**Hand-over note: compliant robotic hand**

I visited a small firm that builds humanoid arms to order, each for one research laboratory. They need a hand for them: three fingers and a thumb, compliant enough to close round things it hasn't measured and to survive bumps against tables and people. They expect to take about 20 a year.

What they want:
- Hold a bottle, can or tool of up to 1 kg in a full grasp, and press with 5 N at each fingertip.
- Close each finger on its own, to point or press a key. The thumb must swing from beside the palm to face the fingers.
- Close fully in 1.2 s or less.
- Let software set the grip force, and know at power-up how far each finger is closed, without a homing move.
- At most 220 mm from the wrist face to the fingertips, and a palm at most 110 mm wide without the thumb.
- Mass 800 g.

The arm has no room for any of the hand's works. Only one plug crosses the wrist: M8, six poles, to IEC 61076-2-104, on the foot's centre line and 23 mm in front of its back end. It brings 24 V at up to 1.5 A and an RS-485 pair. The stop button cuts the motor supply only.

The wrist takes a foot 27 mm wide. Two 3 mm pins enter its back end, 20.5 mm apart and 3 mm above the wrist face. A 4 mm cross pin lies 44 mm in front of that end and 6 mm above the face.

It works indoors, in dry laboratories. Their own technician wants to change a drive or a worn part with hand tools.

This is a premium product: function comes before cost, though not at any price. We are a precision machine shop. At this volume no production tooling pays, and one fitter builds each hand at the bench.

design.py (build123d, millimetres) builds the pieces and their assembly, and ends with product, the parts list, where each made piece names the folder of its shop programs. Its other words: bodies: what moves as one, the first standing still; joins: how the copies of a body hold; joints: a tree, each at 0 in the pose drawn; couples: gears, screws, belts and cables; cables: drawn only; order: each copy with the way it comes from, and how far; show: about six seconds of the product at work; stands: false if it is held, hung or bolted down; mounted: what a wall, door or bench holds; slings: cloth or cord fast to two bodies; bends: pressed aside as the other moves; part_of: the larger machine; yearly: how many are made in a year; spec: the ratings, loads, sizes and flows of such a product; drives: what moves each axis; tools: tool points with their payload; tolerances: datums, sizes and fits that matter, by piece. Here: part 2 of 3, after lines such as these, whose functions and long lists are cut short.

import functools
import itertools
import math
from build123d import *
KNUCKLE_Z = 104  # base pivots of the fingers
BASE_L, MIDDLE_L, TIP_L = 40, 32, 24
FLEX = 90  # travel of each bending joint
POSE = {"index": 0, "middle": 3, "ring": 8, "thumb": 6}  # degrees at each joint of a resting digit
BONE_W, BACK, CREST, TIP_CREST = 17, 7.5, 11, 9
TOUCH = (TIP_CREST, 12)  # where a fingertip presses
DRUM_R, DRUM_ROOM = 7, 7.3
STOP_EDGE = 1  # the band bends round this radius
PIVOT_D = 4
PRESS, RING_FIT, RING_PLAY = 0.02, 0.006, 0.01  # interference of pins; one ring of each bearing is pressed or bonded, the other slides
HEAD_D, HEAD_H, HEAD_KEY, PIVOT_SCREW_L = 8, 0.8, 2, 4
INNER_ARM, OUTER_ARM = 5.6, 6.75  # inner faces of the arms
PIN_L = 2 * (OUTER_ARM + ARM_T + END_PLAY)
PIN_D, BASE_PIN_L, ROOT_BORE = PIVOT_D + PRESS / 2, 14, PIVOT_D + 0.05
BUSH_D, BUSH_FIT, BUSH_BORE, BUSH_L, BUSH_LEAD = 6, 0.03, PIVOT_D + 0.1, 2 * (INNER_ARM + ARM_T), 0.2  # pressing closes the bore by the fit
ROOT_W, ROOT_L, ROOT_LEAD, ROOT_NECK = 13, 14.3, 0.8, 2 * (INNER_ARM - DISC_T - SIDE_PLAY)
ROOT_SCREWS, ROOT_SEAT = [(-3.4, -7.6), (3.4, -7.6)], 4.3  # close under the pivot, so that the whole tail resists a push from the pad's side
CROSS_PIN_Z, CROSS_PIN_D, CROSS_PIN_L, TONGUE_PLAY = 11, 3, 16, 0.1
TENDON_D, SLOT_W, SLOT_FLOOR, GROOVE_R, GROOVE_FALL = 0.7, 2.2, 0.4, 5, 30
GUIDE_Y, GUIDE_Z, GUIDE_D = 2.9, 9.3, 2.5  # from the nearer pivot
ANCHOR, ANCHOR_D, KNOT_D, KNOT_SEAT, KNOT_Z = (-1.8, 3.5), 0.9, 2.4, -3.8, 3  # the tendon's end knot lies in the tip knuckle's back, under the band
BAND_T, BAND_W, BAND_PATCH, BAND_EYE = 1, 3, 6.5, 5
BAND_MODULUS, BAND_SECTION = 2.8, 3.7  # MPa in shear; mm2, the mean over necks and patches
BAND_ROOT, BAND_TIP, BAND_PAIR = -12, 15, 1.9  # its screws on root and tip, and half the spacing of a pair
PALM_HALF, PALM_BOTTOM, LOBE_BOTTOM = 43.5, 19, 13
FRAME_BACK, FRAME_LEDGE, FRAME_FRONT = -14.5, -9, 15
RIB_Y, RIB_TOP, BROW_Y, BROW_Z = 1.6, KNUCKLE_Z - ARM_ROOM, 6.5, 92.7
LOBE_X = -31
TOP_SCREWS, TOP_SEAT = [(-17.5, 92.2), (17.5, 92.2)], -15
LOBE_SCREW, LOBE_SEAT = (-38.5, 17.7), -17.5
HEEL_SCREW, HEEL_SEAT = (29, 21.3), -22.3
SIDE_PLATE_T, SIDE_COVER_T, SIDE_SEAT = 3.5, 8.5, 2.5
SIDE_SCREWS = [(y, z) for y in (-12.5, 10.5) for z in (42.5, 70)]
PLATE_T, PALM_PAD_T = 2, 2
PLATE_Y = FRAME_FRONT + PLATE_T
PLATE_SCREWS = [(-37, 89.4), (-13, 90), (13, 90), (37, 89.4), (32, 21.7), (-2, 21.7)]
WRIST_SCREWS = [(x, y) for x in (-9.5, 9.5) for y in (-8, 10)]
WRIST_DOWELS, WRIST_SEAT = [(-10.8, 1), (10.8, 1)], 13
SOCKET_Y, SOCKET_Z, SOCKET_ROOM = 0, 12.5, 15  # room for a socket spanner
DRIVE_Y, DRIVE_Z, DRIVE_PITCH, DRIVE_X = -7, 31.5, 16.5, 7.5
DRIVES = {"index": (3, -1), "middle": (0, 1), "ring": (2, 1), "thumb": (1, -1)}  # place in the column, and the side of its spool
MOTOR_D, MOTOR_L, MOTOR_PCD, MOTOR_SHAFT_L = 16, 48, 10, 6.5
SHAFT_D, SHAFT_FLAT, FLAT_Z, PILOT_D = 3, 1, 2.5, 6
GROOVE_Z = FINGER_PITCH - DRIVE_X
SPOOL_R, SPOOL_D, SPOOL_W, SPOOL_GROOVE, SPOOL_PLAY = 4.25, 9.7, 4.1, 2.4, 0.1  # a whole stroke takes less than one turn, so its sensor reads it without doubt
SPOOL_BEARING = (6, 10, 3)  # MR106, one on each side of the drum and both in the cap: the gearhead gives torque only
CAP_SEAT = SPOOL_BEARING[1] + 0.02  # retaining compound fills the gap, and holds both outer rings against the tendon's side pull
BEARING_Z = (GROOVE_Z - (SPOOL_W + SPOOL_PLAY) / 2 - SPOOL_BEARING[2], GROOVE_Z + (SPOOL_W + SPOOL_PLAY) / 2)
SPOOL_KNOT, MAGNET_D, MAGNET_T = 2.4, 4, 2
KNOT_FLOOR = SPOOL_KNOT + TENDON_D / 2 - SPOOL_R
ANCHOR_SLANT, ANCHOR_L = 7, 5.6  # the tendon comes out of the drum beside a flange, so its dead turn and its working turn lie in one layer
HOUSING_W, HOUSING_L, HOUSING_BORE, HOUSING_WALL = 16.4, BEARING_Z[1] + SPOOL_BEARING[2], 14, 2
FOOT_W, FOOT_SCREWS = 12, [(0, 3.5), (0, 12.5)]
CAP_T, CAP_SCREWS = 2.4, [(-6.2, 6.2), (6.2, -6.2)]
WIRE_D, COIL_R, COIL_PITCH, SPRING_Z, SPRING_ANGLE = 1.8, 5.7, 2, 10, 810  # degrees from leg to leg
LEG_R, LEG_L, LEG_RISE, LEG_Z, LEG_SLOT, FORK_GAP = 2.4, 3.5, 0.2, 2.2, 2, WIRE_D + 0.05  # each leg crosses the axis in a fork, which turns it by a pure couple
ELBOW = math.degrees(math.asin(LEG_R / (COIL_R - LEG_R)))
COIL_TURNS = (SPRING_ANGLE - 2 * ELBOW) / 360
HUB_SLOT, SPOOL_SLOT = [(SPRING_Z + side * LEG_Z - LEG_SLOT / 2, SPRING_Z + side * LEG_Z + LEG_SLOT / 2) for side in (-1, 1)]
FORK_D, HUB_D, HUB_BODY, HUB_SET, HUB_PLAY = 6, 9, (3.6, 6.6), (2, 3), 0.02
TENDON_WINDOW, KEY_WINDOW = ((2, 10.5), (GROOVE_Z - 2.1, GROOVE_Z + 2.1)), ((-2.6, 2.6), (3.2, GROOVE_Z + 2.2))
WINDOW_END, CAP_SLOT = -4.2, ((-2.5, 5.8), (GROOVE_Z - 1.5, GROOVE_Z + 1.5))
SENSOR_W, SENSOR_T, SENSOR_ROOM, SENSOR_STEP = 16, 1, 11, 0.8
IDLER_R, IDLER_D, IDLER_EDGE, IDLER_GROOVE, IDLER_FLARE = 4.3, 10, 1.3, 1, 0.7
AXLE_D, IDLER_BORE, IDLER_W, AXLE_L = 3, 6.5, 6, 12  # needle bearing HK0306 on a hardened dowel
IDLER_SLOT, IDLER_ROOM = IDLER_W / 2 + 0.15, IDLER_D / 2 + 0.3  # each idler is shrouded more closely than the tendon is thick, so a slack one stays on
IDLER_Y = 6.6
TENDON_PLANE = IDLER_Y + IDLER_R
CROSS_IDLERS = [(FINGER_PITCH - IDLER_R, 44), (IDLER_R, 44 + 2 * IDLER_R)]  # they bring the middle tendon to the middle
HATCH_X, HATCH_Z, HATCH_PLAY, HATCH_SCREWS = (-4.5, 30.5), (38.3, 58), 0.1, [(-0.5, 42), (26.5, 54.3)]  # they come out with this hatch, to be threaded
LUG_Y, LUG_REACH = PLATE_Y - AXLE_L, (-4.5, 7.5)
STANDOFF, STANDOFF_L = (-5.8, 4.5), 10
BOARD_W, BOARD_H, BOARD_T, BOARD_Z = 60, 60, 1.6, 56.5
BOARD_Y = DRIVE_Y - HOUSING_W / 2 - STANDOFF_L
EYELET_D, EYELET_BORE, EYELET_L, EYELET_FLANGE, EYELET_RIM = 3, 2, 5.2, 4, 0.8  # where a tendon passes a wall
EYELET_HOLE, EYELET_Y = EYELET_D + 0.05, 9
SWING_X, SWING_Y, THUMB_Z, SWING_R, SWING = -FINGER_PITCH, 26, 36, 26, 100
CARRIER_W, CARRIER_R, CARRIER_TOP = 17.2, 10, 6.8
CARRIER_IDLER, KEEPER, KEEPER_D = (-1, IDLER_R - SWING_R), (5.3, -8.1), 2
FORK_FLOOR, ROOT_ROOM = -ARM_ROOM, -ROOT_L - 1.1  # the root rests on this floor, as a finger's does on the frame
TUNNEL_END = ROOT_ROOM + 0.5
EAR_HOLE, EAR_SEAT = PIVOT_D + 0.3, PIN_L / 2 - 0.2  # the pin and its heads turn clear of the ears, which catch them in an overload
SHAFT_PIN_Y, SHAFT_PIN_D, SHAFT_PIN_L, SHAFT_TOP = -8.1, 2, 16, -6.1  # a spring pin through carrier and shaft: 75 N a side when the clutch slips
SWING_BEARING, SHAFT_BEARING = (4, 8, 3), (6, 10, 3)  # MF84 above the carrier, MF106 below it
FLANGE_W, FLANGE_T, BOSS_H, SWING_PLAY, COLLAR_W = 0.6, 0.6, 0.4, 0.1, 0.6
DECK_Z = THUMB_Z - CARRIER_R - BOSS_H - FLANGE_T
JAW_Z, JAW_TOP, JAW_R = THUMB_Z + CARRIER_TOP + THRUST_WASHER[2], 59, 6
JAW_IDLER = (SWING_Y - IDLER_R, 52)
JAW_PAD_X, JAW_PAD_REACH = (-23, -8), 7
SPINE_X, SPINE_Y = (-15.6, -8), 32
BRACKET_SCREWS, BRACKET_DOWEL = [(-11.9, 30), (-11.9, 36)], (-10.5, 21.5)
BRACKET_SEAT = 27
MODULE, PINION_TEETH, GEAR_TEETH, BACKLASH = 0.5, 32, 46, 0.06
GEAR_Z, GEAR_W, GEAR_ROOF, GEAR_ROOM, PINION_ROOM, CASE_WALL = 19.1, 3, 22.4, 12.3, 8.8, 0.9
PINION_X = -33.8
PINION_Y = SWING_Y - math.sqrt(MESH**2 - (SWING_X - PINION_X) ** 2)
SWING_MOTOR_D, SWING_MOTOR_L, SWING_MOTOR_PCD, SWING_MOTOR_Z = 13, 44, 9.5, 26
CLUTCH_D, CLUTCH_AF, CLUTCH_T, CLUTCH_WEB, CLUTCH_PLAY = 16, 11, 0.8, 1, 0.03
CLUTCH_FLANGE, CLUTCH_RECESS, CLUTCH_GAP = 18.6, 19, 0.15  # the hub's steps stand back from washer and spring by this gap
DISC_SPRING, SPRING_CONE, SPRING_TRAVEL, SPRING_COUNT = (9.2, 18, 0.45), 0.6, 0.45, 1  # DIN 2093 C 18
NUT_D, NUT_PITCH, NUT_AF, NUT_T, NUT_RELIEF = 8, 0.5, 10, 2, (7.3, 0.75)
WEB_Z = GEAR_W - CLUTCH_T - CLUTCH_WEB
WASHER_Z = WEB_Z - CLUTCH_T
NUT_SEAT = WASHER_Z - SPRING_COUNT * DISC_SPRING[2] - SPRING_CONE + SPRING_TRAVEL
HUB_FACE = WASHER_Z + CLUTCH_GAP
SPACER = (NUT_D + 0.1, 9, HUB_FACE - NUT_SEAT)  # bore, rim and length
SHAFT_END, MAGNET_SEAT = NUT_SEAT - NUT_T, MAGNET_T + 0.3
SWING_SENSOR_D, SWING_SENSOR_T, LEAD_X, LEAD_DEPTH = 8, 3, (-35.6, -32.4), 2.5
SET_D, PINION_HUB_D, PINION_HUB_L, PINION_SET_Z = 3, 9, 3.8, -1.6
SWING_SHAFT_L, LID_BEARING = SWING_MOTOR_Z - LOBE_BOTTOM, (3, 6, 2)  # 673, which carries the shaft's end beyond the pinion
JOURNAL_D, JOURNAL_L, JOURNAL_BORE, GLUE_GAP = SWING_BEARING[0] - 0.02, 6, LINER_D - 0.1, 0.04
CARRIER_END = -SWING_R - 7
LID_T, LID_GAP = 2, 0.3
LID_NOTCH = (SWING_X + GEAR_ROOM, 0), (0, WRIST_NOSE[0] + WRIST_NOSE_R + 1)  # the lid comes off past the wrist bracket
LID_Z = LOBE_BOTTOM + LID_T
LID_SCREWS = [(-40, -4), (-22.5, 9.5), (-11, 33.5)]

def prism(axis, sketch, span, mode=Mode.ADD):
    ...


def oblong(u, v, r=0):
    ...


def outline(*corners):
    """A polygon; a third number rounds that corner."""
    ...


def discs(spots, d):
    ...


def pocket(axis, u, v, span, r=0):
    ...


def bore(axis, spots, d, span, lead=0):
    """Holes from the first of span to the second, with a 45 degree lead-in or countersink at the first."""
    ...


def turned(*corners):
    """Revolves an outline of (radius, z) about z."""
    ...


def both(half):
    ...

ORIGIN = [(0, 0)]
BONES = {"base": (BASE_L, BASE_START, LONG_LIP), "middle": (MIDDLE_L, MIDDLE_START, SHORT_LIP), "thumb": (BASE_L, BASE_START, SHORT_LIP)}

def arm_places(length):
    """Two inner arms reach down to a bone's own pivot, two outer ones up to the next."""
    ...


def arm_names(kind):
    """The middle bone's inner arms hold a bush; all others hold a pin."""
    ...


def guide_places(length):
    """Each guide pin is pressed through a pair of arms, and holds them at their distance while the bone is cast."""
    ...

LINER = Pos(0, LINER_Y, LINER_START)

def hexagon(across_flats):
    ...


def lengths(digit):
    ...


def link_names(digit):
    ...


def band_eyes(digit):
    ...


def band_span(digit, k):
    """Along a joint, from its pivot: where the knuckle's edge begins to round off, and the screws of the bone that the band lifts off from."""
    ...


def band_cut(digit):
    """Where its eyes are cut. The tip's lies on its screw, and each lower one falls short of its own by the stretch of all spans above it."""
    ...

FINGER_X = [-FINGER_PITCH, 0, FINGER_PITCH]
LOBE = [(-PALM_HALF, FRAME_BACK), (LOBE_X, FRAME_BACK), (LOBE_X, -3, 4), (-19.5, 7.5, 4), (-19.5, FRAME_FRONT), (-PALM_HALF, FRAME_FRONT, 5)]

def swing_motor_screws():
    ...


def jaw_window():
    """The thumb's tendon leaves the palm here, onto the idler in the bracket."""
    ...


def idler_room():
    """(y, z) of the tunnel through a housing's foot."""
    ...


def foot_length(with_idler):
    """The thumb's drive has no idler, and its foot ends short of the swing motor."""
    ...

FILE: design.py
def drive_housing(with_idler):
    half, foot_y = HOUSING_W / 2, FRAME_FRONT - DRIVE_Y
    with BuildPart() as housing:
        prism("z", oblong(both(half), both(half), 1), (0, HOUSING_L))
        prism("z", oblong(both(FOOT_W / 2), (0, foot_y)), (0, foot_length(with_idler)))
        bore("z", ORIGIN, HOUSING_BORE, (HOUSING_L, HOUSING_WALL), 0.3)
        bore("z", ORIGIN, PILOT_D, (0, HOUSING_WALL), 0.3)
        bore("z", [(x, 0) for x in both(MOTOR_PCD / 2)], 1.7, (0, HOUSING_WALL))
        bore("z", CAP_SCREWS, 1.6, (HOUSING_L, HOUSING_L - 6))
        if with_idler:
            pocket("x", *idler_room(), both(half), 2.05)
            bore("z", [(0, IDLER_Y - DRIVE_Y)], AXLE_D - PRESS, (HOUSING_L, HOUSING_L - AXLE_L - 0.8), 0.3)
        pocket("x", *TENDON_WINDOW, (WINDOW_END, half), 2.05)  # the tendon leaves here, on the +x side
        pocket("y", *KEY_WINDOW, (0, -half), 2.1)  # reaches the hub's set screw and the tendon's knot
        bore("y", FOOT_SCREWS, 2, (foot_y, foot_y - 5.5))
        bore("y", [STANDOFF], 2, (-half, 0))
    return housing.part


def make_drive_housing():
    return drive_housing(True)


def make_thumb_drive_housing():
    return drive_housing(False)


def make_drive_cap():
    """Its spigot holds both of the spool's bearings, and shrouds the drum so that a slack tendon stays on it."""
    half, end = HOUSING_W / 2, HOUSING_L + CAP_T
    with BuildPart() as cap:
        prism("z", oblong(both(half), both(half), 1), (HOUSING_L, end))
        prism("z", discs(ORIGIN, HOUSING_BORE - 0.04), (BEARING_Z[0], HOUSING_L))
        bore("z", ORIGIN, CAP_SEAT, (BEARING_Z[0], HOUSING_L), 0.3)
        bore("z", ORIGIN, 8.5, (HOUSING_L, end))
        bore("z", ORIGIN, SENSOR_ROOM, (end, end - SENSOR_STEP))  # clears the copper under the sensor board
        bore("z", CAP_SCREWS, 1.7, (HOUSING_L, end))
        pocket("y", *CAP_SLOT, (0.5, half), 1.05)
        bore("y", [(0, GROOVE_Z)], KNOT_D, (0, -half))
    return cap.part


def hub_profile():
    fork, body, (low, high), top = FORK_D / 2, HUB_D / 2, HUB_BODY, HUB_SLOT[1]
    return [(fork, FLAT_Z), (fork, low), (body, low), (body, high), (fork, high), (fork, top - 0.2), (fork - 0.2, top)]


def shaft_bore():
    """Fits a gearhead's shaft, with its flat toward -y."""
    with BuildSketch() as section:
        Circle((SHAFT_D + HUB_PLAY) / 2)
        add(oblong(both(SHAFT_D), (-SHAFT_FLAT - HUB_PLAY / 2, -SHAFT_D)), mode=Mode.SUBTRACT)
    return section.sketch


def make_hub():
    """Its flatted bore carries the torque, and stops on the step at the end of the shaft's flat."""
    with BuildPart() as hub:
        turned((0, FLAT_Z), *hub_profile(), (0, HUB_SLOT[1]))
        prism("z", shaft_bore(), (FLAT_Z, HUB_SLOT[1]), Mode.SUBTRACT)
        pocket("z", both(HUB_D), both(FORK_GAP / 2), HUB_SLOT)
        bore("y", [(0, sum(HUB_BODY) / 2)], HUB_SET[0], (-HUB_D, 0))
    return hub.part


def spool_profile():
    r, core, journal, start = SPOOL_D / 2, SPOOL_R - TENDON_D / 2, (SPOOL_BEARING[0] - RING_PLAY) / 2, SPOOL_SLOT[0]
    (s0, s1), (f0, f1), (z0, z1) = [(GROOVE_Z - w / 2, GROOVE_Z + w / 2) for w in (SPOOL_W, SPOOL_W - 0.5, SPOOL_GROOVE)]
    return [(journal - 0.2, start), (journal, start + 0.2), (journal, s0), (journal + 0.5, s0), (journal + 0.5, f0), (r, f0), (r, z0), (core, z0), (core, z1), (r, z1),
            (r, f1), (journal + 0.5, f1), (journal + 0.5, s1), (journal, s1), (journal, HOUSING_L - 0.3), (journal - 0.3, HOUSING_L)]


def anchor_place():
    """On the floor of the knot's pocket, with z along the tendon's hole."""
    return Plane((0, KNOT_FLOOR, GROOVE_Z)).rotated((ANCHOR_SLANT - 90, 0, 0))


def make_spool():
    with BuildPart() as spool:
        turned((0, SPOOL_SLOT[0]), *spool_profile(), (0, HOUSING_L))
        bore("z", ORIGIN, MAGNET_D + 0.05, (HOUSING_L, HOUSING_L - MAGNET_T))
        pocket("z", both(FORK_GAP / 2), both(SPOOL_D), SPOOL_SLOT)
        bore("y", [(0, GROOVE_Z)], 2, (-SPOOL_D, KNOT_FLOOR))  # the tendon's stopper knot; a dead turn takes half the pull off it
        with BuildSketch(anchor_place().offset(ANCHOR_L)):
            Circle(ANCHOR_D / 2)
        extrude(amount=-ANCHOR_L - SPOOL_KNOT, mode=Mode.SUBTRACT)
    return spool.part


def coil_start():
    return SPRING_Z - COIL_TURNS * COIL_PITCH / 2


def elbow_end():
    """How far from the axis a leg's straight begins."""
    return LEG_R / math.tan(math.radians(ELBOW))


def make_torsion_spring():
    """The elastic element, 21 N mm a degree. The tendon's pull winds it up: by 17 degrees, at 700 MPa in the coil and 860 in the elbows, under the motor's rated torque.
    Its legs lie square to each other, so the two forks keep it centred and it touches nothing else."""
    height = COIL_TURNS * COIL_PITCH
    with BuildPart() as spring:
        with BuildLine() as wire:
            coil = Helix(COIL_PITCH, height, COIL_R, center=(0, 0, coil_start()), mode=Mode.PRIVATE).rotate(Axis.Z, ELBOW)
            add(coil)
            low = TangentArc(coil @ 0, (elbow_end(), 0, coil_start() - LEG_RISE), tangent=-(coil % 0))
            high = TangentArc(coil @ 1, (0, elbow_end(), coil_start() + height + LEG_RISE), tangent=coil % 1)
            leg, _ = [Line(arc @ 1, arc @ 1 + (arc % 1) * (elbow_end() + LEG_L)) for arc in (low, high)]
        with BuildSketch(Plane(leg @ 1, z_dir=leg % 1)):
            Circle(WIRE_D / 2)
        sweep(path=wire.wire())
    return spring.part


def idler_profile():
    r, half, floor, flat = IDLER_D / 2, IDLER_W / 2, IDLER_R - TENDON_D / 2, IDLER_GROOVE / 2
    side = [(floor, flat), (r, flat + IDLER_FLARE), (r, half - IDLER_EDGE), (r - IDLER_EDGE, half)]
    return [(u, -v) for u, v in side[::-1]] + side


def make_idler():
    with BuildPart() as idler:
        turned((0, -IDLER_W / 2), *idler_profile(), (0, IDLER_W / 2))
        bore("z", ORIGIN, IDLER_BORE - PRESS, both(IDLER_W))
    return idler.part


def make_sensor_board():
    with BuildPart() as board:
        prism("z", oblong(both(SENSOR_W / 2), both(SENSOR_W / 2), 1), (0, SENSOR_T))
        bore("z", CAP_SCREWS, 1.8, (0, SENSOR_T))
    return board.part


def board_holes():
    return [(side * (DRIVE_X + STANDOFF[1]), DRIVE_Z + k * DRIVE_PITCH - side * STANDOFF[0] - BOARD_Z) for k, side in DRIVES.values()]


def make_control_board():
    with BuildPart() as board:
        prism("z", oblong(both(BOARD_W / 2), both(BOARD_H / 2), 2), (0, BOARD_T))
        bore("z", board_holes(), 2.2, (0, BOARD_T))
    return board.part


# ---------------------------------------------------------------- thumb swing
def make_thumb_carrier():
    """In the thumb's own frame: the swing axis runs along y at z = -SWING_R."""
    half, axis, fork = CARRIER_W / 2, [(0, -SWING_R)], both(ROOT_W / 2 + 0.05)
    with BuildPart() as carrier:
        with BuildSketch(Plane.YZ) as side:
            Circle(CARRIER_R)
            add(oblong((-CARRIER_R, CARRIER_TOP), (-SWING_R, 0)))
            fillet(side.vertices().sort_by_distance((CARRIER_TOP, -DRUM_R, 0))[0], 3.1)
        extrude(amount=half, both=True)
        prism("y", outline((-half, CARRIER_END, 6.5), (half, CARRIER_END, 6.5), (half, -SWING_R), (-half, -SWING_R)), (-CARRIER_R, CARRIER_TOP))
        prism("y", discs(axis, SHAFT_BEARING[0] + 2 * COLLAR_W), (SWING_PLAY - CARRIER_R - BOSS_H, 0))  # rests on the lower inner ring while the tendon is slack
        pocket("z", fork, both(BASE_L), (FORK_FLOOR, BASE_L))
        pocket("y", fork, (ROOT_ROOM, BASE_L), (CARRIER_TOP, BASE_L))
        pocket("y", fork, (ROOT_ROOM, BASE_L), (-BASE_L, 0), 2.1)
        bore("x", ORIGIN, EAR_HOLE, both(half))
        for side in (-1, 1):
            bore("x", ORIGIN, HEAD_D + 1, (side * half, side * EAR_SEAT))
        bore("x", [KEEPER], KEEPER_D + GLUE_GAP, (-half, half), 0.2)  # this pin keeps a slack tendon in its groove
        # root screws, journals and the tendon's way
        bore("y", ROOT_SCREWS, 2, (0, CARRIER_TOP))
        bore("y", axis, SWING_BEARING[0], (0, BASE_L))
        bore("y", axis, SHAFT_BEARING[0], (-BASE_L, 0))
        # The idler's tunnel opens into the root's room, so the tendon meets no edge on its way to the drum
        pocket("z", both(IDLER_SLOT), (CARRIER_IDLER[0] - IDLER_ROOM, CARRIER_IDLER[0] + IDLER_ROOM), (-BASE_L, TUNNEL_END), 2.05)
        pocket("y", both(SLOT_W / 2), (-SWING_R + 6.5, 0), (0, CARRIER_R), 1.05)
        bore("x", [CARRIER_IDLER], AXLE_D - PRESS, (-half, half), 0.3)
        bore("x", [(SHAFT_PIN_Y, -SWING_R)], SHAFT_PIN_D, (-half, half), 0.3)
    return carrier.part


def gear_case_outline():
    r = GEAR_ROOM + CASE_WALL
    return outline((SWING_X - r, FRAME_FRONT), (SPINE_X[1], FRAME_FRONT), (SPINE_X[1], SWING_Y + r, 6), (SWING_X - r, SWING_Y + r, r))


def make_thumb_bracket():
    """A C round the carrier, with the swing gear in its foot and an idler in its head."""
    axis, head = [(SWING_X, SWING_Y)], 7
    with BuildPart() as bracket:
        prism("z", oblong((SWING_X - head, SPINE_X[1]), (PLATE_Y, SPINE_Y)), (JAW_Z, JAW_TOP))
        fillet(bracket.faces().sort_by(Axis.Z)[-1].edges().filter_by(Axis.X).sort_by(Axis.Y)[-1], JAW_R)  # a grasped can leans here
        prism("z", outline((SWING_X - head, PLATE_Y), (SPINE_X[1], PLATE_Y), (SPINE_X[1], SPINE_Y), (SWING_X - head, SPINE_Y, 5)), (JAW_Z, JAW_TOP), Mode.INTERSECT)
        prism("z", oblong(SPINE_X, (PLATE_Y, SPINE_Y)), (DECK_Z, JAW_Z))
        prism("z", gear_case_outline(), (LID_Z, DECK_Z))
        bore("z", axis, 2 * GEAR_ROOM, (LID_Z, GEAR_ROOF))
        pocket("z", (SWING_X - 6.4, SWING_X + 6.4), (0, SWING_Y), (LID_Z, GEAR_ROOF))  # its mouth toward the frame
        bore("z", [(PINION_X, PINION_Y)], 2 * PINION_ROOM, (LID_Z, GEAR_ROOF))
        bore("z", axis, SHAFT_BEARING[1] - RING_FIT, (GEAR_ROOF, DECK_Z))
        bore("z", axis, SWING_BEARING[1] - RING_FIT, (JAW_Z, JAW_Z + 3.6))
        bore("z", axis, 4.5, (JAW_TOP, JAW_Z))
        pocket("y", *jaw_window(), (PLATE_Y, JAW_IDLER[0] + IDLER_ROOM), 2.05)
        bore("x", [JAW_IDLER], AXLE_D - PRESS, (SWING_X - head, SPINE_X[1]), 0.3)
        bore("y", BRACKET_SCREWS, 2.7, (SPINE_Y, PLATE_Y))
        bore("y", BRACKET_SCREWS, 4.8, (SPINE_Y, BRACKET_SEAT))
        bore("y", [BRACKET_DOWEL], 2, (FRAME_FRONT, FRAME_FRONT + 3.5), 0.3)
        bore("z", LID_SCREWS[2:], 2, (LID_Z, LID_Z + 5.6))
    return bracket.part


def make_jaw_pad():
    """Cut from the palm pad's sheet and bonded round the bracket's edge, about whose centre it is built."""
    outer = JAW_R + PALM_PAD_T
    with BuildPart() as pad:
        for r, mode in ((outer, Mode.ADD), (JAW_R, Mode.SUBTRACT)):
            prism("x", outline((-JAW_PAD_REACH, -JAW_PAD_REACH), (r, -JAW_PAD_REACH), (r, r, r), (-JAW_PAD_REACH, r)), JAW_PAD_X, mode)
    return pad.part


def lid_outline():
    with BuildSketch() as plan:
        add(outline(*LOBE))
        add(gear_case_outline())
        add(oblong((SWING_X - GEAR_ROOM - CASE_WALL, LOBE_X), (0, SWING_Y)))
        add(oblong(both(2 * PALM_HALF), (2 * FRAME_BACK, FRAME_BACK + LID_GAP)), mode=Mode.SUBTRACT)  # clear of the back cover
        add(oblong(*LID_NOTCH, 1), mode=Mode.SUBTRACT)
    return plan.sketch


def make_gear_lid():
    with BuildPart() as lid:
        prism("z", lid_outline(), (0, LID_T))
        bore("z", LID_SCREWS, 2.2, (0, LID_T), 1.14)
        bore("z", [(SWING_X, SWING_Y)], SWING_SENSOR_D + GLUE_GAP, (0, LID_T))
        bore("z", [(PINION_X, PINION_Y)], LID_BEARING[1] + GLUE_GAP, (0, LID_T))  # the bearing is bonded where the shaft puts it
    return lid.part


def gear_outline(teeth):
    """Involute teeth of 20 degrees, one of them on +x."""
    pitch = MODULE * teeth / 2
    base, tip, root = pitch * math.cos(math.radians(20)), pitch + MODULE, pitch - 1.25 * MODULE
    roll = lambda r: math.tan(a := math.acos(min(base / r, 1))) - a
    half = lambda r: (math.pi * MODULE / 2 - BACKLASH) / (2 * pitch) + roll(pitch) - roll(r)
    at = lambda r, a: (r * math.cos(a), r * math.sin(a))
    with BuildSketch() as wheel:
        with BuildLine():
            for k in range(teeth):
                a, step = 2 * math.pi * k / teeth, 2 * math.pi / teeth
                for side in (-1, 1):
                    ThreePointArc(*[at(r, a + side * half(r)) for r in (root, pitch, tip)])
                Line(at(tip, a - half(tip)), at(tip, a + half(tip)))
                Line(at(root, a + half(root)), at(root, a + step - half(root)))
        make_face()
    return wheel.sketch


def swing_shaft_profile():
    """From the thread's end: hub of the gear, flange, collar and journal."""
    r, seat, top = (SHAFT_BEARING[0] - RING_PLAY) / 2, DECK_Z + FLANGE_T - SHAFT_BEARING[2] - GEAR_Z, THUMB_Z + SHAFT_TOP - GEAR_Z
    thread, hub, flange, face = NUT_D / 2, (CLUTCH_D - CLUTCH_PLAY) / 2, CLUTCH_FLANGE / 2, GEAR_W - CLUTCH_T
    return [(thread - 0.25, SHAFT_END), (thread, SHAFT_END + 0.25), (thread, HUB_FACE), (hub, HUB_FACE), (hub, face), (flange, face),
            (flange, GEAR_W), (r + COLLAR_W, GEAR_W), (r + COLLAR_W, seat), (r, seat), (r, top - 0.3), (r - 0.3, top)]


def make_swing_shaft():
    """The lower journal, pinned in the carrier, with the clutch's flange and thread, and the magnet of the swing's sensor in its end."""
    profile, (root, wide) = swing_shaft_profile(), NUT_RELIEF
    with BuildPart() as shaft:
        turned((0, SHAFT_END), *profile, (0, profile[-1][1]))
        revolve(Plane.XZ * oblong((root / 2, NUT_D), (HUB_FACE - wide, HUB_FACE)), Axis.Z, mode=Mode.SUBTRACT)
        for side in (-1, 1):
            pocket("z", both(CLUTCH_D), (side * CLUTCH_AF / 2, side * CLUTCH_D), (SHAFT_END, WEB_Z + CLUTCH_GAP))
        bore("y", [(0, THUMB_Z + SHAFT_PIN_Y - GEAR_Z)], SHAFT_PIN_D, both(CLUTCH_D))
        bore("z", ORIGIN, MAGNET_D + 0.05, (SHAFT_END, SHAFT_END + MAGNET_SEAT))
    return shaft.part


def make_swing_gear():
    """Its web is squeezed between the shaft's flange and the clutch washer."""
    with BuildPart() as gear:
        prism("z", gear_outline(GEAR_TEETH), (0, GEAR_W))
        bore("z", ORIGIN, CLUTCH_D, (0, GEAR_W))
        for span in ((0, WEB_Z), (GEAR_W, GEAR_W - CLUTCH_T)):
            bore("z", ORIGIN, CLUTCH_RECESS, span)
    return gear.part


def clutch_washer_outline():
    with BuildSketch() as opening:
        Circle(CLUTCH_D / 2 + 0.1)
        Rectangle(2 * CLUTCH_D, CLUTCH_AF + 0.2, mode=Mode.INTERSECT)
    with BuildSketch() as washer:
        Circle(CLUTCH_FLANGE / 2)
        add(opening.sketch, mode=Mode.SUBTRACT)
    return washer.sketch


def make_clutch_washer():
    """Its two flats turn it with the shaft, so that a slipping gear can't undo the nut."""
    with BuildPart() as washer:
        prism("z", clutch_washer_outline(), (0, CLUTCH_T))
    return washer.part


def make_clutch_spacer():
    """It centres the disc spring and stops the nut."""
    return ring(*SPACER)


def make_pinion():
    """Its flatted bore carries the torque, and a set screw keeps it in place."""
    with BuildPart() as pinion:
        prism("z", gear_outline(PINION_TEETH), (0, GEAR_W))
        prism("z", discs(ORIGIN, PINION_HUB_D), (-PINION_HUB_L, 0))
        bore("z", ORIGIN, 2 * SHAFT_FLAT, (GEAR_W, -PINION_HUB_L), 0.8)
        prism("z", shaft_bore(), (-PINION_HUB_L, GEAR_W), Mode.SUBTRACT)
        bore("y", [(0, PINION_SET_Z)], SET_D, (-PINION_HUB_D, 0))
    return pinion.part


def make_swing_journal():
    """The upper journal; the thumb's tendon runs through it, along the swing axis."""
    with BuildPart() as journal:
        Cylinder(JOURNAL_D / 2, JOURNAL_L, align=(Align.CENTER, Align.CENTER, Align.MIN))
        chamfer(journal.edges().filter_by(GeomType.CIRCLE), 0.3)
        bore("z", ORIGIN, JOURNAL_BORE, (0, JOURNAL_L))
    return journal.part


# ---------------------------------------------------------------- bought parts
def gearmotor(d, length, pcd):
    """Planetary gearhead, coreless motor and encoder in one line, with the face on z = 0."""
    r, gear, can = d / 2, -0.45 * length, 5 - length
    with BuildPart() as case:
        turned((0, 1), (PILOT_D / 2 - 0.22, 1), (PILOT_D / 2 - 0.02, 0.8), (PILOT_D / 2 - 0.02, 0), (r - 0.2, 0), (r, -0.2), (r, gear + 0.4), (r - 0.4, gear + 0.4), (r - 0.4, gear),
               (r, gear), (r, can + 0.4), (r - 0.4, can), (r - 1, can), (r - 1, 0.5 - length), (r - 1.5, -length), (0, -length))
        bore("z", ORIGIN, SHAFT_D + 0.1, (1, -4))
        bore("z", [(x, 0) for x in both(pcd / 2)], 1.6, (0, -3))
    return case.part


def make_tendon_motor():
    return gearmotor(MOTOR_D, MOTOR_L, MOTOR_PCD)


def make_swing_motor():
    return gearmotor(SWING_MOTOR_D, SWING_MOTOR_L, SWING_MOTOR_PCD)


def motor_shaft(length):
    with BuildPart() as shaft:
        turned((0, -4), (SHAFT_D / 2, -4), (SHAFT_D / 2, length - 0.3), (SHAFT_D / 2 - 0.3, length), (0, length))
        pocket("z", both(SHAFT_D), (-SHAFT_FLAT, -SHAFT_D), (FLAT_Z, length))
    return shaft.part


def ring(inner, outer, length):
    with BuildPart() as tube:
        prism("z", discs(ORIGIN, outer), (0, length))
        bore("z", ORIGIN, inner, (0, length))
    return tube.part

def inner_ring(size):
    d, outer, wide = size
    r, track = d / 2 + (outer - d) / 6, d / 2 + (outer - d) / 12
    with BuildPart() as race:
        turned((d / 2, 0), (r, 0), (r, wide / 4), (track, wide / 4), (track, 3 * wide / 4), (r, 3 * wide / 4), (r, wide), (d / 2, wide))
    return race.part


def outer_ring(size, flanged=False):
    """With its shields, and its balls as one ridge in the inner ring's track; a flange lies at z = 0."""
    d, outer, wide = size
    with BuildPart() as race:
        prism("z", discs(ORIGIN, outer), (0, wide))
        if flanged:
            prism("z", discs(ORIGIN, outer + 2 * FLANGE_W), (0, FLANGE_T))
        bore("z", ORIGIN, d + (outer - d) / 6 + 0.05, (0, wide))
        for end, way in ((0, 1), (wide, -1)):
            bore("z", ORIGIN, d + (outer - d) / 3 + 0.1, (end, end + way * (wide / 4 + 0.02)))
            bore("z", ORIGIN, outer - (outer - d) / 3, (end, end + way * 0.2))
    return race.part


def make_idler_bearing():
    """The drawn cup with its needles, about its middle."""
    with BuildPart() as cup:
        Cylinder(IDLER_BORE / 2, IDLER_W)
        chamfer(cup.edges().filter_by(GeomType.CIRCLE), 0.3)
        bore("z", ORIGIN, AXLE_D + 0.02, both(IDLER_W))
        for side in (-1, 1):
            bore("z", ORIGIN, AXLE_D + 0.5, (side * IDLER_W / 2, side * (IDLER_W / 2 - 1)))
    return cup.part


def make_disc_spring():
    """At its free height, with its rim on z = 0; the nut presses it in by SPRING_TRAVEL."""
    bore_d, rim_d, thick = DISC_SPRING
    with BuildPart() as spring:
        turned((rim_d / 2, 0), (rim_d / 2, -thick), (bore_d / 2, -SPRING_CONE - thick), (bore_d / 2, -SPRING_CONE))
    return spring.part


def make_clutch_nut():
    with BuildPart() as nut:
        prism("z", hexagon(NUT_AF), (0, NUT_T))
        bore("z", ORIGIN, NUT_D, (0, NUT_T))
    return nut.part


def rod(d, length):
    """A dowel pin, needle roller, disc magnet or potted sensor."""
    with BuildPart() as pin:
        Cylinder(d / 2, length, align=(Align.CENTER, Align.CENTER, Align.MIN))
        chamfer(pin.edges().filter_by(GeomType.CIRCLE), min(d / 10, 0.2))
    return pin.part


def spring_pin(d, length, wall):
    """A slotted spring pin as fitted, with its slot toward +y."""
    taper, slot = 0.2 * d, 0.12 * d
    with BuildPart() as pin:
        Cylinder(d / 2, length, align=(Align.CENTER, Align.CENTER, Align.MIN))
        chamfer(pin.edges().filter_by(GeomType.CIRCLE), taper, wall / 2)
        bore("z", ORIGIN, d - 2 * wall, (0, length))
        pocket("z", both(slot / 2), (0, d), (0, length))
    return pin.part


def make_cross_pin():
    return spring_pin(CROSS_PIN_D, CROSS_PIN_L, 0.3)  # ISO 13337


def make_shaft_pin():
    return spring_pin(SHAFT_PIN_D, SHAFT_PIN_L, 0.4)  # ISO 8752


def make_eyelet():
    """Polished ceramic thread guide; its flange lies on z = 0."""
    r, inner = EYELET_D / 2, EYELET_BORE / 2
    with BuildPart() as eyelet:
        turned((inner, -EYELET_L, 0.3), (r, -EYELET_L), (r, 0), (EYELET_FLANGE / 2, 0), (EYELET_FLANGE / 2, EYELET_RIM), (inner, EYELET_RIM, 0.7))
    return eyelet.part


def screw(kind, d, length):
    """Origin under the head, shank toward -z; countersunk and set screws have it on their top face."""
    r, tip, pan = d / 2, 0.12 * d, 1.6 if d < 2 else d
    head, top, key = {
        "cap": ([(r, 0), (0.95 * d if d < 2.5 else 0.9 * d + 0.05 * (d > 2.5), 0), (0.95 * d if d < 2.5 else 0.9 * d + 0.05 * (d > 2.5), 0.9 * d), (0.85 * d, d)], d, 0.78 * d),
        "pan": ([(r, 0), (pan, 0), (pan, 0.4 * pan), (0.6 * pan, 0.8 * pan)], 0.8 * pan, 0),
        "wafer": ([(r, 0), (HEAD_D / 2, 0), (HEAD_D / 2, HEAD_H - 0.3), (HEAD_D / 2 - 0.3, HEAD_H)], HEAD_H, 1.5),
        "sunk": ([(r, -0.62 * d), (1.12 * d, 0)], 0, 0.65 * d),
        "set": ([(r, 0)], 0, 0.45 * d),
    }[kind]
    point = (0.15, 1.3) if d == 1.7 else (r - tip, tip)
    with BuildPart() as body:
        turned((0, -length), (point[0], -length), (r, point[1] - length), *head, (0, top))
        with BuildSketch(Plane.XY.offset(top)):
            if key:
                RegularPolygon(key / 2, 6, major_radius=False)
            else:
                Rectangle(1.6, 0.4)
                Rectangle(0.4, 1.6)
        extrude(amount=-0.5 * d, mode=Mode.SUBTRACT)
    return body.part


def make_standoff():
    with BuildPart() as standoff:
        with BuildSketch():
            RegularPolygon(2, 6, major_radius=False, rotation=30)
        extrude(amount=STANDOFF_L)
        prism("z", discs(ORIGIN, 2), (-3, 0))
        bore("z", ORIGIN, 2, (STANDOFF_L, STANDOFF_L - 4))
    return standoff.part


def make_wrist_socket():
    """M8 round socket to IEC 61076-2-104, screwed in from the front by its hexagon; the plug comes from -z."""
    with BuildPart() as socket:
        prism("z", hexagon(10), (-3, 0))
        bore("z", ORIGIN, 9, (-3, 0))
        turned((0, 4.5), (3.2, 4.5), (3.2, 3.5), (4, 3.5), (4, 0), (4.8, 0), (4.8, -8.5), (4, -8.5), (4, -1.5), (2.7, -1.5), (2.7, -8), (0, -8))
        with BuildSketch(Plane.XY.offset(-8)):
            with PolarLocations(1.7, 6):
                Circle(0.35)
        extrude(amount=4, mode=Mode.SUBTRACT)
    return socket.part


# ---------------------------------------------------------------- places
def chain(root, digit):
    """The frame of each link of a digit, at its lower joint."""
    links = []
    for length in lengths(digit):
        links.append(root * Rot(-POSE[digit], 0, 0))
        root = links[-1] * Pos(0, 0, length)
    return links


def toward(at, way):
    """A place whose z points that way."""
    return Location(Plane(at, z_dir=way))


X, Y, Z = Vector(1, 0, 0), Vector(0, 1, 0), Vector(0, 0, 1)
DIGITS = list(POSE)
FINGERS = DIGITS[:3]
ROOTS = {name: Pos(x, 0, KNUCKLE_Z) for name, x in zip(FINGERS, FINGER_X)}
ROOTS["thumb"] = Location(Plane((SWING_X - SWING_R, SWING_Y, THUMB_Z), x_dir=-Y, z_dir=-X))
LINKS = {name: chain(ROOTS[name], name) for name in DIGITS}
UNITS = {name: Location(Plane((side * DRIVE_X, DRIVE_Y, DRIVE_Z + k * DRIVE_PITCH), x_dir=-side * Z, z_dir=side * X)) for name, (k, side) in DRIVES.items()}


PLACES, BODIES, JOINS = {}, {"palm": []}, []


def put(piece, place, body="palm"):
    """Enters a copy, and gives its name."""
    PLACES.setdefault(piece, []).append(place)
    name = f"{piece}-{len(PLACES[piece])}"
    BODIES.setdefault(body, []).append(name)
    return name


def copies(piece, shape):
    return [place * shape for place in PLACES[piece]]


def point(place, *at):
    return [round(v, 3) for v in (place * Pos(*at)).position]


def heading(place, *way):
    return [round(v, 4) for v in (place * Pos(Vector(*way).normalized())).position - place.position]


def step(names, way=None, travel=25, frame=Location()):
    names = [names] if isinstance(names, str) else list(names)
    return {"put": names, "from": heading(frame, *way), "travel": travel} if way else {"put": names}


def fasten(piece, frame, spots, way, body="palm"):
    """Screws with their heads at these spots of a frame, driven in from that way."""
    return step([put(piece, frame * toward(spot, way), body) for spot in spots], way, 16, frame)


def group(name, *steps):
    return {"group": name, "steps": list(steps)}


def fit_long_link(kind, link, body):
    """A bone is cast round its arms, guide pins and liner; its pad is cast onto it. The discs' backing keeps them on the arms until the pin is in.
    Gives the steps, the inner arms and the outer ones."""
    length, middle = BONES[kind][0], kind == "middle"
    arms = [put(name, link * place, body) for name, place in zip(arm_names(kind), arm_places(length))]
    pins = [put(name, link * place, body) for name, place in guide_places(length).items()]
    liner = put("Middle liner" if middle else "Base liner", link * LINER, body)
    bone, pad = put(f"{kind.capitalize()} bone", link, body), put("Middle pad" if middle else "Base pad", link, body)
    faces = [(side * gap, 0, z) for gap, z in ((INNER_ARM, 0), (OUTER_ARM, length)) for side in (1, -1)]
    stuck = [put("Knuckle disc", link * toward(face, -face[0] * X), body) for face in faces[2 * middle :]]  # the middle bone's inner arms don't turn on their knuckle
    JOINS.extend([[bone, name, "overmould"] for name in (*arms, *pins, liner)] + [[pins[k // 2], arm, "press"] for k, arm in enumerate(arms)])
    JOINS.append([pad, bone, "overmould"])
    return [step([*arms, liner]), step(pins, X, 20, link), step(bone, Y, 20, link), step(pad, Y, 10, link), step(stuck, Y, 20, link)], arms[:2], arms[2:]


def fit_pin(frame, body, side, arms):
    """A pin with a head at each end, pressed through these arms; its screw is on that side."""
    pin = put("Pivot pin", frame * toward((-side * PIN_L / 2, 0, 0), side * X), body)
    JOINS.extend([pin, arm, "press"] for arm in arms)
    return [step(pin, -side * X, 20, frame), fasten("Pivot screw", frame, [(side * PIN_L / 2, 0, 0)], side * X, body)]


def fit_bush(link, body, side, seats):
    """Its lead-in faces the pin."""
    bush = put("Pivot bush", link * toward((side * BUSH_L / 2, 0, 0), -side * X), body)
    JOINS.extend([bush, seat, "press"] for seat in seats)
    return step(bush, X, 20, link)


def fit_digit(digit):
    """The steps that build a digit, those that fix it on its seat, and the names that its joints need."""
    root, links, thumb = ROOTS[digit], LINKS[digit], digit == "thumb"
    seat, side = ("thumb carrier", 1) if thumb else ("palm", -1)
    bodies = [f"{digit} {part}" for part in link_names(digit)]
    steps, arms, fork = fit_long_link("thumb" if thumb else "base", links[0], bodies[0])
    steps.append(step(put("Root", root, seat), -Z, 25, root))
    if not thumb:
        pin = put("Base pin", root * toward((-BASE_PIN_L / 2, 0, 0), X), bodies[0])
        JOINS.extend([pin, arm, "press"] for arm in arms)
        second, bushed, next_fork = fit_long_link("middle", links[1], bodies[1])
        knuckle = put("Middle knuckle", links[1], bodies[1])
        second += [step(knuckle, -Z, 20, links[1]), fit_bush(links[1], bodies[1], side, [knuckle, *bushed])]
        steps += [step(pin, -X, 20, root), group(bodies[1], *second), step("@" + bodies[1], Z, 20, links[1])]
        steps += fit_pin(links[0] * Pos(0, 0, BASE_L), bodies[0], side, fork)
        fork = next_fork
    tip = links[-1]
    bone, pad, knuckle = (put(piece, tip, bodies[-1]) for piece in ("Tip bone", "Tip pad", "Tip knuckle"))
    cross = put("Cross pin", tip * Location(Plane((-CROSS_PIN_L / 2, 0, CROSS_PIN_Z), x_dir=-Y, z_dir=X)), bodies[-1])
    JOINS.extend([[pad, bone, "overmould"], [cross, knuckle, "press"]])
    steps += [group(bodies[-1], step(bone), step(pad, Y, 20, tip), step(knuckle, -Z, 20, tip), step(cross, X, 20, tip), fit_bush(tip, bodies[-1], side, [knuckle])),
              step("@" + bodies[-1], Z, 20, tip)]
    steps += fit_pin(links[-2] * Pos(0, 0, lengths(digit)[-2]), bodies[-2], side, fork)
    fixing = [group(digit, *steps), step("@" + digit, Z, 30, root), fasten("Root screw", root, [(x, -ROOT_SEAT, z) for x, z in ROOT_SCREWS], -Y, seat)]
    if thumb:
        fixing += fit_pin(root, bodies[0], side, arms)
    band = put(f"{digit.capitalize()} band", root, seat)
    fixing += [step(band, -Y, 10, root), fasten("Band screw", tip, [(0, -BACK - BAND_T, BAND_TIP)], -Y, bodies[-1])]
    for link, length, body in zip(links[:-1], lengths(digit), bodies):
        fixing.append(fasten("Band screw", link, [(x, -BACK - BAND_T, length / 2) for x in both(BAND_PAIR)], -Y, body))
    fixing.append(fasten("Band screw", root, [(0, -BACK - BAND_T, BAND_ROOT)], -Y, seat))
    return {"steps": fixing, "bodies": [seat] + bodies, "pad": pad, "band": band}


def fit_bearing(kind, place, inner_body):
    return [put(f"{kind} inner ring", place, inner_body), put(f"{kind} outer ring", place)]


def fit_idler(frame, support, way, body="palm", shift=0):
    """An idler about z of this frame, slid into its slot from that way; its axle is pressed in from +z."""
    idler, cup, axle = put("Idler", frame, body), put("Idler bearing", frame, body), put("Idler axle", frame * Pos(0, 0, shift - AXLE_L / 2), body)
    JOINS.extend([[cup, idler, "press"], [axle, support, "press"]])
    name = f"{idler} on its bearing"
    return [group(name, step(idler), step(cup, Z, 10, frame)), step("@" + name, way, 20), step(axle, Z, 20, frame)]


def fit_drive(digit):
    """A cartridge: gearmotor, hub, torsion spring, and a cap with the spool and its angle sensor.
    Retaining compound in the hub's fork keeps the spring upright while the cap goes on."""
    unit, rotor, spool_body, thumb = UNITS[digit], f"{digit} rotor", f"{digit} spool", digit == "thumb"
    housing, motor, shaft = put("Thumb drive housing" if thumb else "Drive housing", unit), put("Tendon motor", unit), put("Tendon motor shaft", unit, rotor)
    hub, spring, spool = put("Hub", unit, rotor), put("Torsion spring", unit, rotor), put("Spool", unit, spool_body)
    magnet, cap = put("Magnet", unit * Pos(0, 0, HOUSING_L - MAGNET_T), spool_body), put("Drive cap", unit)
    near, far = (fit_bearing("Spool bearing", unit * Pos(0, 0, z), spool_body) for z in BEARING_Z)
    sensor = put("Sensor board", unit * Pos(0, 0, HOUSING_L + CAP_T))
    JOINS.extend([[spring, hub, "glue"], [magnet, spool, "glue"], [near[1], cap, "glue"], [far[1], cap, "glue"]])
    inward, outward = (lambda names: step(names, Z, 25, unit)), (lambda names: step(names, -Z, 20, unit))
    steps = [step(housing), step([motor, shaft], -Z, 15, unit), fasten("Motor screw", unit, [(x, 0, HOUSING_WALL) for x in both(MOTOR_PCD / 2)], Z),
             inward(hub), fasten("Hub set screw", unit, [(0, -SHAFT_FLAT - HUB_SET[1], sum(HUB_BODY) / 2)], -Y, rotor), inward(spring),
             group(f"{digit} cap", step(cap), outward(far), outward(spool), outward(near), inward(magnet)), inward(f"@{digit} cap"), inward(sensor),
             fasten("Cap screw", unit, [(x, y, HOUSING_L + CAP_T + SENSOR_T) for x, y in CAP_SCREWS], Z)]
    if not thumb:
        steps += fit_idler(unit * Pos(0, IDLER_Y - DRIVE_Y, GROOVE_Z), housing, Z, shift=HOUSING_L - GROOVE_Z - AXLE_L / 2)
    name = f"{digit} drive"
    fixing = [group(name, *steps), step("@" + name, -Y, 45), fasten("Sunk screw", unit, [(x, PLATE_Y - DRIVE_Y, z) for x, z in FOOT_SCREWS], Y)]
    return {"steps": fixing, "motor": [motor, shaft], "spring": spring, "spool": spool}


# Each tendon is knotted in its spool and led round its idler while the cartridge is on the bench. The middle one passes the hatch's idlers before that is shut.
# Then it is pushed through eyelet and liners and knotted at the fingertip, under the band. A cartridge comes out by its two screws to take a new one
HERE = Location()
DIGIT = {name: fit_digit(name) for name in DIGITS}
DRIVE = {name: fit_drive(name) for name in DIGITS}
FRAME, PLATE = put("Frame", HERE), put("Palm plate", HERE)

# Swing drive: the pinion is turned so that its teeth fall between the gear's.
MESH_ANGLE = math.degrees(math.atan2(SWING_Y - PINION_Y, SWING_X - PINION_X))
PINION_TURN = (MESH_ANGLE - (0.5 - (MESH_ANGLE + 180) * GEAR_TEETH / 360) * 360 / PINION_TEETH) % (360 / PINION_TEETH)
PINION = Pos(PINION_X, PINION_Y, GEAR_Z) * Rot(0, 0, PINION_TURN)
DOWN = Rot(180, 0, 0)
SWING_MOTOR = [put("Swing motor", Pos(PINION_X, PINION_Y, SWING_MOTOR_Z) * DOWN), put("Swing motor shaft", PINION * Pos(0, 0, SWING_MOTOR_Z - GEAR_Z) * DOWN, "swing rotor")]
ORDER = [step(FRAME), {"put": SWING_MOTOR, "path": [[0, 0, 15], [0, 30, 0]]},
         fasten("Motor screw", HERE, [(x, y, SWING_MOTOR_Z - 2) for x, y in swing_motor_screws()], -Z),
         step(put("Pinion", PINION * Rot(0, 0, 180), "swing rotor"), -Z), fasten("Set screw", PINION, [(0, SHAFT_FLAT + SET_D, PINION_SET_Z)], Y, "swing rotor")]

# Palm plate, the four drives and the hatch
EYELETS, HATCH = [put("Eyelet", Pos(x, EYELET_Y, BROW_Z)) for x in FINGER_X], put("Hatch", HERE)
JOINS += [[eyelet, FRAME, "glue"] for eyelet in EYELETS]
ORDER += [step(EYELETS, Z), step(PLATE, Y), fasten("Sunk screw", HERE, [(x, PLATE_Y, z) for x, z in PLATE_SCREWS], Y)]
ORDER += [s for name in DIGITS for s in DRIVE[name]["steps"]]
CROSSING = [s for (x, z), way in zip(CROSS_IDLERS, (-Z, Z)) for s in fit_idler(toward((x, TENDON_PLANE, z), Y), HATCH, way, shift=LUG_Y + AXLE_L / 2 - TENDON_PLANE)]
ORDER += [group("hatch", step(HATCH), *CROSSING), step("@hatch", Y), fasten("Sunk screw", HERE, [(x, PLATE_Y, z) for x, z in HATCH_SCREWS], Y)]

# Thumb in its carrier and bracket
THUMB, AXIS = ROOTS["thumb"], Pos(SWING_X, SWING_Y, 0)
swinging = lambda piece, z: put(piece, AXIS * Pos(0, 0, z), "thumb carrier")
CARRIER, BRACKET = put("Thumb carrier", THUMB, "thumb carrier"), put("Thumb bracket", HERE)
LOWER = fit_bearing("Shaft bearing", AXIS * Pos(0, 0, DECK_Z + FLANGE_T) * DOWN, "thumb carrier")
UPPER = fit_bearing("Swing bearing", AXIS * Pos(0, 0, JAW_Z - FLANGE_T), "thumb carrier")
JOURNAL, JOURNAL_LINER = (swinging(piece, JAW_Z - FLANGE_T + SWING_BEARING[2] - JOURNAL_L) for piece in ("Swing journal", "Journal liner"))
KEEPER_PIN = put("Keeper pin", THUMB * toward((-8, *KEEPER), X), "thumb carrier")
DOWELS = [put("Dowel", toward((BRACKET_DOWEL[0], FRAME_FRONT - 2.8, BRACKET_DOWEL[1]), Y)), *[put("Dowel", Pos(x, y, PALM_BOTTOM - 3.2)) for x, y in WRIST_DOWELS]]
SHAFT, GEAR, CLUTCH_DISC = swinging("Swing shaft", GEAR_Z), swinging("Swing gear", GEAR_Z), swinging("Clutch washer", GEAR_Z + WASHER_Z)
CLUTCH_SPACER = swinging("Clutch spacer", GEAR_Z + NUT_SEAT)
CLUTCH_SPRINGS = [swinging("Disc spring", GEAR_Z + WASHER_Z - k * DISC_SPRING[2]) for k in range(SPRING_COUNT)]
SHAFT_PIN = put("Shaft pin", THUMB * Location(Plane((-SHAFT_PIN_L / 2, SHAFT_PIN_Y, -SWING_R), x_dir=Y, z_dir=X)), "thumb carrier")  # its slot lies in the line of the load
NUT, SWING_MAGNET = swinging("Clutch nut", GEAR_Z + SHAFT_END), swinging("Magnet", GEAR_Z + SHAFT_END + MAGNET_SEAT - MAGNET_T)
JAW_PAD = put("Jaw pad", Pos(0, SPINE_Y - JAW_R, JAW_TOP - JAW_R))
LID, SWING_SENSOR = put("Gear lid", Pos(0, 0, LOBE_BOTTOM)), put("Swing sensor", AXIS * Pos(0, 0, LOBE_BOTTOM))
END_BEARING = fit_bearing("Lid bearing", Pos(PINION_X, PINION_Y, LOBE_BOTTOM), "swing rotor")
JOINS += [[JOURNAL, CARRIER, "glue"], [JOURNAL_LINER, JOURNAL, "press"], [KEEPER_PIN, CARRIER, "glue"], [LOWER[1], BRACKET, "press"], [UPPER[1], BRACKET, "press"],
          [SHAFT_PIN, CARRIER, "press"], [SHAFT_PIN, SHAFT, "press"], [SWING_MAGNET, SHAFT, "glue"], [JAW_PAD, BRACKET, "glue"], [SWING_SENSOR, LID, "glue"], [END_BEARING[1], LID, "glue"]]
ORDER += [
    group("thumb module", step(BRACKET), {"put": LOWER, "path": [[0, 0, 5], [-25, 0, 0]]}, {"put": UPPER, "path": [[0, 0, -5], [-25, 0, 0]]},
          {"put": [put("Thrust washer", AXIS * Pos(0, 0, THUMB_Z + CARRIER_TOP))], "path": [[0, 0, -2], [-25, 0, 0]]},
          group("thumb on its carrier", step(CARRIER), *fit_idler(THUMB * toward((0, *CARRIER_IDLER), -X), CARRIER, X, "thumb carrier"), step(KEEPER_PIN, -X, 20, THUMB),
                *DIGIT["thumb"]["steps"]),
          step("@thumb on its carrier", -X), step(JOURNAL, Z), step(JOURNAL_LINER, Z),
          group("clutch", step(SHAFT), *[step(name, -Z, 10) for name in (GEAR, CLUTCH_DISC, CLUTCH_SPACER, *CLUTCH_SPRINGS, NUT, SWING_MAGNET)]), step("@clutch", -Z),
          step(SHAFT_PIN, -X, 20, THUMB),
          *fit_idler(toward((SWING_X, *JAW_IDLER), -X), BRACKET, -Y), step(JAW_PAD, (0, 1, 1), 10)),
    step(DOWELS[0], Y, 10), step("@thumb module", Y, 30), fasten("Bracket screw", HERE, [(x, BRACKET_SEAT, z) for x, z in BRACKET_SCREWS], Y),
    group("lid", step(LID), step(SWING_SENSOR, Z, 10)), step("@lid", -Z), fasten("Sunk screw", HERE, [(x, y, LOBE_BOTTOM) for x, y in LID_SCREWS], -Z), step(END_BEARING, -Z, 10)]

# Fingers, wrist, board and covers
ORDER += [s for name in FINGERS for s in DIGIT[name]["steps"]]
WRIST, PAD = put("Wrist bracket", HERE), put("Palm pad", Location(Plane.XZ.offset(-PLATE_Y - PALM_PAD_T)))
BOARD = Location(Plane.XZ.offset(-BOARD_Y)) * Pos(0, BOARD_Z)
JOINS.append([PAD, PLATE, "glue"])
ORDER += [
    group("wrist", step(WRIST), step(put("Wrist socket", Pos(0, SOCKET_Y, SOCKET_Z)), -Z)),  # its leads are soldered on now, and laid in the frame's open notch
    step(DOWELS[1:], -Z, 10), step("@wrist", -Z), fasten("Wrist screw", HERE, [(x, y, WRIST_SEAT) for x, y in WRIST_SCREWS], -Z),
    fasten("Standoff", BOARD, [(x, y, -STANDOFF_L) for x, y in board_holes()], Z), step(put("Control board", BOARD), -Y),
    fasten("Board screw", BOARD, [(x, y, BOARD_T) for x, y in board_holes()], Z), step(put("Back cover", HERE), -Y, 30),
    fasten("Top screw", HERE, [(x, TOP_SEAT, z) for x, z in TOP_SCREWS], -Y), fasten("Cover screw", HERE, [(HEEL_SCREW[0], HEEL_SEAT, HEEL_SCREW[1])], -Y),
    fasten("Root screw", HERE, [(LOBE_SCREW[0], LOBE_SEAT, LOBE_SCREW[1])], -Y)]
for side, lid in ((-1, "Side plate"), (1, "Side cover")):
    ORDER += [step(put(lid, Pos(side * PALM_HALF, 0, 0)), side * X), fasten("Side screw", HERE, [(side * (PALM_HALF + SIDE_SEAT), y, z) for y, z in SIDE_SCREWS], side * X)]
ORDER.append(step(PAD, Y))


# ---------------------------------------------------------------- joints, tendons and leads
MOTOR_TORQUE, MOTOR_PEAK, SWING_TORQUE, SWING_PEAK, MESH_YIELD = 350, 385, 300, 210, 0.9  # N mm at the gearheads; the current limits set the peaks, the swing's below its clutch's slip
CAN_TORQUE = 2.5  # N mm that a tendon motor gives without end, ahead of its gearhead
GEARHEAD_RATIO, GEARHEAD_YIELD, GEARHEAD_RPM = 231, 0.65, 60  # its three planetary stages, and their output's speed at the rated torque
FLEX_SPEED = 90  # degrees a second at each joint of a digit
IDLER_YIELD, IDLER_COUNT = 0.98, {"index": 1, "middle": 3, "ring": 1, "thumb": 2}  # share of the pull that passes a needle bearing
CORD_FRICTION = 0.12  # polyethylene braid on acetal, ceramic and ground steel
PIVOT_FRICTION = 0.2  # stainless steel in acetal, dry
TIP_LOAD = 5  # N at each fingertip
DIGIT_WEIGHT = {"base": 18, "middle": 5.5, "tip": 0.8}  # N mm that a level finger's weight asks at each joint


def guides(digit):
    """For each joint, the tendon's last guide below it, the drum that it rides and its first guide above; as (y, z, radius), negative where it passes on the back."""
    half = TENDON_D / 2
    first = (*CARRIER_IDLER, -IDLER_R) if digit == "thumb" else (EYELET_Y - EYELET_BORE / 2 + half, BROW_Z + EYELET_RIM - KNUCKLE_Z, 0)
    below, above = [(GUIDE_Y, z, -GUIDE_D / 2 - half) for z in both(GUIDE_Z)]
    joints = {"base": (first, DRUM_R, above), "middle": (below, GROOVE_R, above), "tip": (below, BUSH_D / 2, (*ANCHOR, 0))}
    return [(low, (0, 0, r + half), high) for low, r, high in map(joints.get, link_names(digit))]


def bent(guide, degrees):
    (y, z, r), cos, sin = guide, math.cos(math.radians(degrees)), math.sin(math.radians(degrees))
    return y * cos + z * sin, z * cos - y * sin, r


def tangent(first, second):
    """Where a cord leaves one guide and meets the next, and its heading from +y toward +z."""
    (y1, z1, r1), (y2, z2, r2) = first, second
    angle = math.atan2(z2 - z1, y2 - y1) - math.asin((r2 - r1) / math.dist((y1, z1), (y2, z2)))
    cos, sin = math.cos(angle), math.sin(angle)
    return (y1 + r1 * sin, z1 - r1 * cos), (y2 + r2 * sin, z2 - r2 * cos), angle


def cord_way(low, drum, high, flex):
    """The tendon's guides across a joint, its runs between them and its wrap round each; far enough bent, it lifts off the drum."""
    high = bent(high, flex)
    way = [low, drum, high] if tangent(drum, high)[2] > tangent(low, drum)[2] else [low, high]
    runs = [tangent(*pair) for pair in zip(way, way[1:])]
    angles = [math.pi / 2, *[angle for *_, angle in runs], math.radians(90 - flex)]
    return way, runs, [after - before for before, after in zip(angles, angles[1:])]


def cord_length(low, drum, high, flex):
    way, runs, wraps = cord_way(low, drum, high, flex)
    return sum(math.dist(*run[:2]) for run in runs) + sum(r * wrap for (*_, r), wrap in zip(way, wraps))


def spool_ratio(digit):
    """Degrees of the spool for one degree of each of its digit's joints, over the whole travel."""
    taken = sum(cord_length(*joint, 0) - cord_length(*joint, FLEX) for joint in guides(digit))
    return round(math.degrees(taken / SPOOL_R) / FLEX, 2)


def band_pull(digit, k, flex):
    """N that the band pulls over a joint, and its lever; it runs round the knuckle's edge and on to the bone's screws."""
    (edge, screw), cut, back, radius = band_span(digit, k), band_cut(digit), BACK + BAND_T / 2, STOP_EDGE + BAND_T / 2
    (y, z), end, angle = tangent((STOP_EDGE - BACK, edge, -radius), bent((-back, screw, 0), flex))
    eyes, longer = band_eyes(digit), edge + radius * (math.pi / 2 - angle) + math.dist((y, z), end) - screw
    stretch = max((eyes[k + 1] - eyes[k] + longer) / (cut[k + 1] - cut[k]), 1)
    return BAND_MODULUS * BAND_SECTION * (stretch - stretch**-2), max(z * math.cos(angle) - y * math.sin(angle), back)


def joint_torques(digit, flexes, torque):
    """N mm that each joint has left, after the idlers, the tendon's slide over every guide and drum below it, its band and its pivot."""
    pull, left = torque / SPOOL_R * IDLER_YIELD ** IDLER_COUNT[digit], []
    for k, (joint, flex) in enumerate(zip(guides(digit), flexes)):
        _, runs, wraps = cord_way(*joint, flex)
        slides = [0 if (digit, k, n) == ("thumb", 0, 0) else abs(wrap) for n, wrap in enumerate(wraps)]  # the thumb's first guide is an idler
        (y, z), _, angle = runs[0 if k else -1]  # the run that crosses the joint: only the base's drum is on the link below
        across_joint = pull * math.exp(-CORD_FRICTION * sum(slides[: 1 if k else -1]))
        band, lever = band_pull(digit, k, flex)
        left.append(across_joint * (y * math.sin(angle) - z * math.cos(angle)) - band * lever - PIVOT_FRICTION * PIVOT_D / 2 * (across_joint + band))
        pull *= math.exp(-CORD_FRICTION * sum(slides))
    return left


def tip_force(digit, flexes):
    """N square to the tip's pad that the weakest joint gives at the motor's rated torque."""
    links = lengths(digit)[:-1]
    levers = [TOUCH[1] + sum(links[n] * math.cos(math.radians(sum(flexes[n + 1 :]))) for n in range(k, len(links))) for k in range(len(flexes))]
    return min(left / lever for left, lever in zip(joint_torques(digit, flexes, MOTOR_TORQUE), levers) if lever > 0)


def base_torque(digit, torque):
    """N m at the base joint of the straight digit."""
    return round(joint_torques(digit, [0], torque)[0] / 1000, 2)


# A tendon motor holds the rated grasp without end, and closes its digit at full speed
assert MOTOR_TORQUE <= CAN_TORQUE * GEARHEAD_RATIO * GEARHEAD_YIELD
assert all(spool_ratio(name) * FLEX_SPEED / 360 <= GEARHEAD_RPM / 60 for name in DIGITS)
assert all(tip_force(name, flexes) >= TIP_LOAD for name in DIGITS for flexes in itertools.product(range(0, FLEX + 1, 15), repeat=len(lengths(name))))
# In any attitude, the band opens each joint to its rest or further
assert all(pull * (lever - PIVOT_FRICTION * PIVOT_D / 2) > DIGIT_WEIGHT[link]
           for name in DIGITS for k, link in enumerate(link_names(name)) for pull, lever in [band_pull(name, k, POSE[name])])


def swing_torque(torque):
    return round(torque * GEAR_TEETH / PINION_TEETH * MESH_YIELD / 1000, 2)
